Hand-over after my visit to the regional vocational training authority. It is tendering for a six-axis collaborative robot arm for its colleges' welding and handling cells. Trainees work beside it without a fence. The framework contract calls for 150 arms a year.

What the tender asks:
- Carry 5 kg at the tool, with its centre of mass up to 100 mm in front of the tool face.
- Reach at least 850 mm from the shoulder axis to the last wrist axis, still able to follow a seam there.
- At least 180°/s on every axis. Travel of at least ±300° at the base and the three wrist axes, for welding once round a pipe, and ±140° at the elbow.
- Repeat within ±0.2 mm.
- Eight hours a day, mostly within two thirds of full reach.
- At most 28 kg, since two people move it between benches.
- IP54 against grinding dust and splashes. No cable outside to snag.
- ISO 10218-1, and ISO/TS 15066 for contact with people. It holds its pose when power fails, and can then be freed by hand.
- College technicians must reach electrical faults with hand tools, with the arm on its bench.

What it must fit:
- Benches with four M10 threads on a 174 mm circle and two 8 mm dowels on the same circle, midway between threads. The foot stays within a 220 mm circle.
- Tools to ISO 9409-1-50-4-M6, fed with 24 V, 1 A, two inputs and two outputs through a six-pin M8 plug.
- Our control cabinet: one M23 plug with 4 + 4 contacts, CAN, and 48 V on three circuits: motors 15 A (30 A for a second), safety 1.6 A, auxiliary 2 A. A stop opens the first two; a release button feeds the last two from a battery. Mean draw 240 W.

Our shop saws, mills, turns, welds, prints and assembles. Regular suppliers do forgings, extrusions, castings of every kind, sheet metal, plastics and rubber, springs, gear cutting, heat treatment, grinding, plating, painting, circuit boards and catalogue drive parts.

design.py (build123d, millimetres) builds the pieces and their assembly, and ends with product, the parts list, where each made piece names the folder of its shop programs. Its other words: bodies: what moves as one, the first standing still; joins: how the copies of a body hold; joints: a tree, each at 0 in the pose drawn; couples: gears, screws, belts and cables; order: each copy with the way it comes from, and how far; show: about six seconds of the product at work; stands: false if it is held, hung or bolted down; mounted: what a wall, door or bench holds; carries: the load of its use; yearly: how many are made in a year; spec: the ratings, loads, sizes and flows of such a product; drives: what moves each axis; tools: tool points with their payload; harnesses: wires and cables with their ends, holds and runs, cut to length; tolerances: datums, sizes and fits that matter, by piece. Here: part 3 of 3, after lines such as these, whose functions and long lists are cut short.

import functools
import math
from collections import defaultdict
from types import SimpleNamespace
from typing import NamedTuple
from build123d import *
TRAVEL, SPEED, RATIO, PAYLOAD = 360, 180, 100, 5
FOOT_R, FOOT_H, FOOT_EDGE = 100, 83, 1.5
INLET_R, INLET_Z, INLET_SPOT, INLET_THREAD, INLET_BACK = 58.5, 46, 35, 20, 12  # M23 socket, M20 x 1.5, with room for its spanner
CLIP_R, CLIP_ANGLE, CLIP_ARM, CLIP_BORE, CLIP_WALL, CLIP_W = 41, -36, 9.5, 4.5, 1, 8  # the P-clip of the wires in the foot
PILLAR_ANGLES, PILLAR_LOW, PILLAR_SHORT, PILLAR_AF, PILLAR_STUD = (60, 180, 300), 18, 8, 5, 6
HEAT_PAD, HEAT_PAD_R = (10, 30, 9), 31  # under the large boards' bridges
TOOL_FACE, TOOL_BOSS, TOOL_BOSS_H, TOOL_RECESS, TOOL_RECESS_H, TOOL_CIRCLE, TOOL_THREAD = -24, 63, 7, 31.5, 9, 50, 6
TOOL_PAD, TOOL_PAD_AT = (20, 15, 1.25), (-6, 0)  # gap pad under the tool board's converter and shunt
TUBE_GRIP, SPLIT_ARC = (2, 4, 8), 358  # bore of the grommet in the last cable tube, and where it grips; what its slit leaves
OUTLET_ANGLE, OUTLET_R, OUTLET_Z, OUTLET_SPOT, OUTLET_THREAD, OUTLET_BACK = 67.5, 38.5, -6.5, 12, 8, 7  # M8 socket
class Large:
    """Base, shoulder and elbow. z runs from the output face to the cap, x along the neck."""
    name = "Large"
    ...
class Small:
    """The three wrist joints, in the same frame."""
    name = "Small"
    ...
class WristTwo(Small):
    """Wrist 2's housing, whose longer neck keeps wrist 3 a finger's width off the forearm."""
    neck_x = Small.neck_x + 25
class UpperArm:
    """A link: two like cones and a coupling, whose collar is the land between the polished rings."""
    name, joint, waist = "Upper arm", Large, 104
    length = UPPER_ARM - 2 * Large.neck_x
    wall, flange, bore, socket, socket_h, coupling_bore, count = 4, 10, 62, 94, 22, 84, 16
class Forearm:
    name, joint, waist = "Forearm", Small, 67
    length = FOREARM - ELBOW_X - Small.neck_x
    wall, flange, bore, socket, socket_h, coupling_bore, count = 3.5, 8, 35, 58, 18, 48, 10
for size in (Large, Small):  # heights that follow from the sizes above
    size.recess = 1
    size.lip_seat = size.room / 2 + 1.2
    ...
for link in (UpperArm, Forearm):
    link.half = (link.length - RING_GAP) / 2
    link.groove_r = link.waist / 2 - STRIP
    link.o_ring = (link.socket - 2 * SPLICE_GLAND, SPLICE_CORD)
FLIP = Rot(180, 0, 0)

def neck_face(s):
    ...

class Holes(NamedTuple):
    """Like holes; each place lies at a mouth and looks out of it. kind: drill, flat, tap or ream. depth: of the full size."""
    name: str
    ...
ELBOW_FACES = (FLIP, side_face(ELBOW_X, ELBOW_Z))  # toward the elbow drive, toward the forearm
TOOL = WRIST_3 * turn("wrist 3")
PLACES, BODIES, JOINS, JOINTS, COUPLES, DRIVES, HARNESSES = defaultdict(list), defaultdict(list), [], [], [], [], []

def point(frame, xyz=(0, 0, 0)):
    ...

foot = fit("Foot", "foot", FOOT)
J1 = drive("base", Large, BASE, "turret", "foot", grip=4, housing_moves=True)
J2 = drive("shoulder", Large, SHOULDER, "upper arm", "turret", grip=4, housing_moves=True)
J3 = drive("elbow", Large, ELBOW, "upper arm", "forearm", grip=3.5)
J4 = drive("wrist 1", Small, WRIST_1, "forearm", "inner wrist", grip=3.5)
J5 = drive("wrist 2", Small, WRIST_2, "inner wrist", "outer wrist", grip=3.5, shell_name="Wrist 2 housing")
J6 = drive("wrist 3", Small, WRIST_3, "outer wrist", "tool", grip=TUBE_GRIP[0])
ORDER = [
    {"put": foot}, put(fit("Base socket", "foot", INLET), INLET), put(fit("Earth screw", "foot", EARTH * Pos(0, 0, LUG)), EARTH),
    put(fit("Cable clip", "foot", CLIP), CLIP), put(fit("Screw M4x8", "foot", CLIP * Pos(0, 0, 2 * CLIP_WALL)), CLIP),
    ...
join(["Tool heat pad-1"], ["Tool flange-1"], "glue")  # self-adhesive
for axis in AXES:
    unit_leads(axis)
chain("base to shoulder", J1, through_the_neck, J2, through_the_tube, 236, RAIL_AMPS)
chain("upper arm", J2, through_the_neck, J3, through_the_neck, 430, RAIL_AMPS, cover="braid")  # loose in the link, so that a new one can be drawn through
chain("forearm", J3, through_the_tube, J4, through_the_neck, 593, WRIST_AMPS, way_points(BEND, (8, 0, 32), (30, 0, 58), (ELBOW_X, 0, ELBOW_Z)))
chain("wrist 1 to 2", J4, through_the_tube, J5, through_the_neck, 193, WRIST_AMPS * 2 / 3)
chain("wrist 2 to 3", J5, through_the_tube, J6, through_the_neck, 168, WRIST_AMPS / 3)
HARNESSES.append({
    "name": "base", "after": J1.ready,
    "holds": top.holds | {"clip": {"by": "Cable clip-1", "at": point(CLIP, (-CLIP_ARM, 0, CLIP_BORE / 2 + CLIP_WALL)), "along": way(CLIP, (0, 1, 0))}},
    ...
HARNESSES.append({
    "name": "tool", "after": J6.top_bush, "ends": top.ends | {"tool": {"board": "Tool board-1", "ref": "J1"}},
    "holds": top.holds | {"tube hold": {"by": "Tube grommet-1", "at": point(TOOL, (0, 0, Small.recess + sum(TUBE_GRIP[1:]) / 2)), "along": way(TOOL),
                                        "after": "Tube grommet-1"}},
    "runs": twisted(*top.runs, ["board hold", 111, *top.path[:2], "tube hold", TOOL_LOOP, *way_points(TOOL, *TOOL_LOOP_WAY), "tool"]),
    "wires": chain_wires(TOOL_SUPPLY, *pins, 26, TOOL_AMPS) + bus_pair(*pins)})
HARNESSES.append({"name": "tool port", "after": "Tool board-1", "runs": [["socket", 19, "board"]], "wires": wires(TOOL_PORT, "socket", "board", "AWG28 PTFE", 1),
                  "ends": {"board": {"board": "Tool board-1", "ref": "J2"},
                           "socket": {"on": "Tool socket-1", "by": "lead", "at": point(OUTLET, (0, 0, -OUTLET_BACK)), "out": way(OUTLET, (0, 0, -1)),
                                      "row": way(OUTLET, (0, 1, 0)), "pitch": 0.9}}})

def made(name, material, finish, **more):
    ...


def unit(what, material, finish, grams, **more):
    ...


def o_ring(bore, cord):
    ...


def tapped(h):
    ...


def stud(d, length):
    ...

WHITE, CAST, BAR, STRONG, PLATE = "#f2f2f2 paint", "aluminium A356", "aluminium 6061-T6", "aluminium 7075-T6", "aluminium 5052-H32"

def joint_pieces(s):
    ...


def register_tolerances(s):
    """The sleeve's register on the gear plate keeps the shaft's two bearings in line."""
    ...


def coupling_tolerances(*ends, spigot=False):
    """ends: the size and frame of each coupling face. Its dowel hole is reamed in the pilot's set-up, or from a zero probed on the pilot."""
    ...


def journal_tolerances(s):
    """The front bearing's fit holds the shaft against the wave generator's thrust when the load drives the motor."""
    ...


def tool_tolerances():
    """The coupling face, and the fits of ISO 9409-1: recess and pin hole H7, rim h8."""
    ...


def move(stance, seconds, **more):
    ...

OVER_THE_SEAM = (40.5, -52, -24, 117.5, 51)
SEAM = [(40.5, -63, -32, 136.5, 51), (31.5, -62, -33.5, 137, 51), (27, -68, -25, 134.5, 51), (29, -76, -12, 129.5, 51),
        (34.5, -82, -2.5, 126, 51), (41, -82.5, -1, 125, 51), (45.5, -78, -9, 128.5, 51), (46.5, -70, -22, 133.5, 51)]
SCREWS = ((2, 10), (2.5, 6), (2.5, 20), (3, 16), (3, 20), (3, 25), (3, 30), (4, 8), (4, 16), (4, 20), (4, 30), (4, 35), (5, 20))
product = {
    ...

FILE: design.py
    "pieces": {
        **made("Foot", CAST, WHITE), **made("Elbow", CAST, WHITE), **made("Tool flange", BAR, "aluminium"), **made("Tool board", "FR4", "green plastic"),
        **made("Foot cover", PLATE, "aluminium"), **made("Foot gasket", "foam", "black rubber"),
        **made("Foot door", PLATE, "aluminium"), **made("Door gasket", "foam", "black rubber"), **made("Wrist 2 housing", CAST, WHITE),
        **made("Upper arm cone", BAR, WHITE), **made("Upper arm coupling", BAR, WHITE), **made("Upper arm ring", PLATE, "polished aluminium", flexible=True),
        **made("Forearm cone", BAR, WHITE), **made("Forearm coupling", BAR, WHITE), **made("Forearm ring", PLATE, "polished aluminium", flexible=True),
        **joint_pieces(Large), **joint_pieces(Small), **made("Tool slide ring", "PTFE", "#a8a8a8 plastic"),
        **{f"{k.name} O-ring": o_ring(*k.o_ring) for k in (UpperArm, Forearm)},
        "Cable clip": unit(f"P-clip for a {CLIP_BORE} mm bundle, M4", "PA6", "black plastic", 0.4),
        "Tube grommet": unit(f"split push-in cable grommet {TUBE_GRIP[0]}x{Small.tube_bore}", "rubber EPDM", "black rubber", 0.4),
        **{name: unit("self-adhesive thermal gap pad {} x {} x {}, 6 W/mK".format(*sizes), "silicone", "grey rubber", grams)
           for name, sizes, grams in (("Heat pad", HEAT_PAD, 8), ("Tool heat pad", TOOL_PAD, 1))},
        **{name: unit(f"split cable {name.lower()}", "rubber EPDM", "black rubber", 0.5) for name in PLACES if name.startswith("Grommet")},
        **{f"Screw M{d}x{length}": {"bought": f"ISO4762 M{d}x{length}"} for d, length in SCREWS},
        **{f"Pillar {length}": unit(f"hexagon standoff M3 x {length}, male-female", "brass", "brass", round(length / 7, 1),
                                    threads=stud(3, PILLAR_STUD) + tapped(Holes("thread", [Pos(0, 0, length)], 3, PILLAR_STUD)))
           for length in (PILLAR_SHORT, Small.cap_pillar, Large.cap_pillar, PILLAR_LOW)},
        "Countersunk screw M3x8": {"bought": "ISO10642 M3x8"}, "Cover screw": {"bought": "ISO7380 M3x6"}, "Door screw": {"bought": "ISO7380 M3x8"},
        "Cap screw": unit("self-sealing button head screw M3 x 6", "steel", "blackened steel", 0.5, threads=stud(3, 6)),
        "Grease screw": {"bought": "ISO7380 M3x5"}, "Set screw": {"bought": "ISO4026 M2.5x3"}, "Earth screw": {"bought": "ISO4762 M4x8"},
        "Base socket": unit("M23 panel socket, 4 + 4 pins, 48 V 28 A, M20 x 1.5", "brass", "steel", 70, threads=stud(INLET_THREAD, INLET_BACK)),
        "Tool socket": unit("M8 panel socket with leads, 6 pins, 24 V 1.5 A", "brass", "steel", 6, threads=stud(OUTLET_THREAD, OUTLET_BACK))},
    "bodies": dict(BODIES), "joins": JOINS, "joints": JOINTS, "couples": COUPLES, "drives": DRIVES, "order": ORDER, "harnesses": HARNESSES,
    "tolerances": {
        **register_tolerances(Large), **register_tolerances(Small),
        **{f"{s.name} motor shaft": journal_tolerances(s) for s in (Large, Small)},
        "Foot": coupling_tolerances((Large, Pos(0, 0, FOOT_H))), "Tool flange": tool_tolerances(),
        "Elbow": coupling_tolerances(*zip((Large, Small), ELBOW_FACES)),
        **{f"{s.name} housing": coupling_tolerances((s, neck_face(s))) for s in (Large, Small)},
        "Wrist 2 housing": coupling_tolerances((WristTwo, neck_face(WristTwo))),
        **{f"{s.name} output flange": coupling_tolerances((s, FLIP), spigot=True) for s in (Large, Small)},
        **{f"{k.name} cone": coupling_tolerances((k.joint, FLIP), spigot=True) for k in (UpperArm, Forearm)}},
    "tools": [{"on": "Tool flange-1", "at": point(TOOL, (0, 0, TOOL_FACE)), "payload_kg": PAYLOAD}],
    "carries": [{"on": ["Tool flange-1"], "newtons": PAYLOAD * 10}],
    "stands": False, "mounted": ["Foot-1"],
    "show": [move((*OVER_THE_SEAM, -180), 1.6), move((*SEAM[0], -180), 0.4),
             *[move((*stance, 45 * k - 180), 0.3, steady=True) for k, stance in enumerate(SEAM[1:] + SEAM[:1], 1)],
             move((*OVER_THE_SEAM, 180), 0.4), move([0] * 6, 1.6)],
    "spec": {"grams": 24000,
             "volts": 48, "watts": 240, "ip": 54, "mates": [["Tool flange-1", "PCD 50"]]},
}
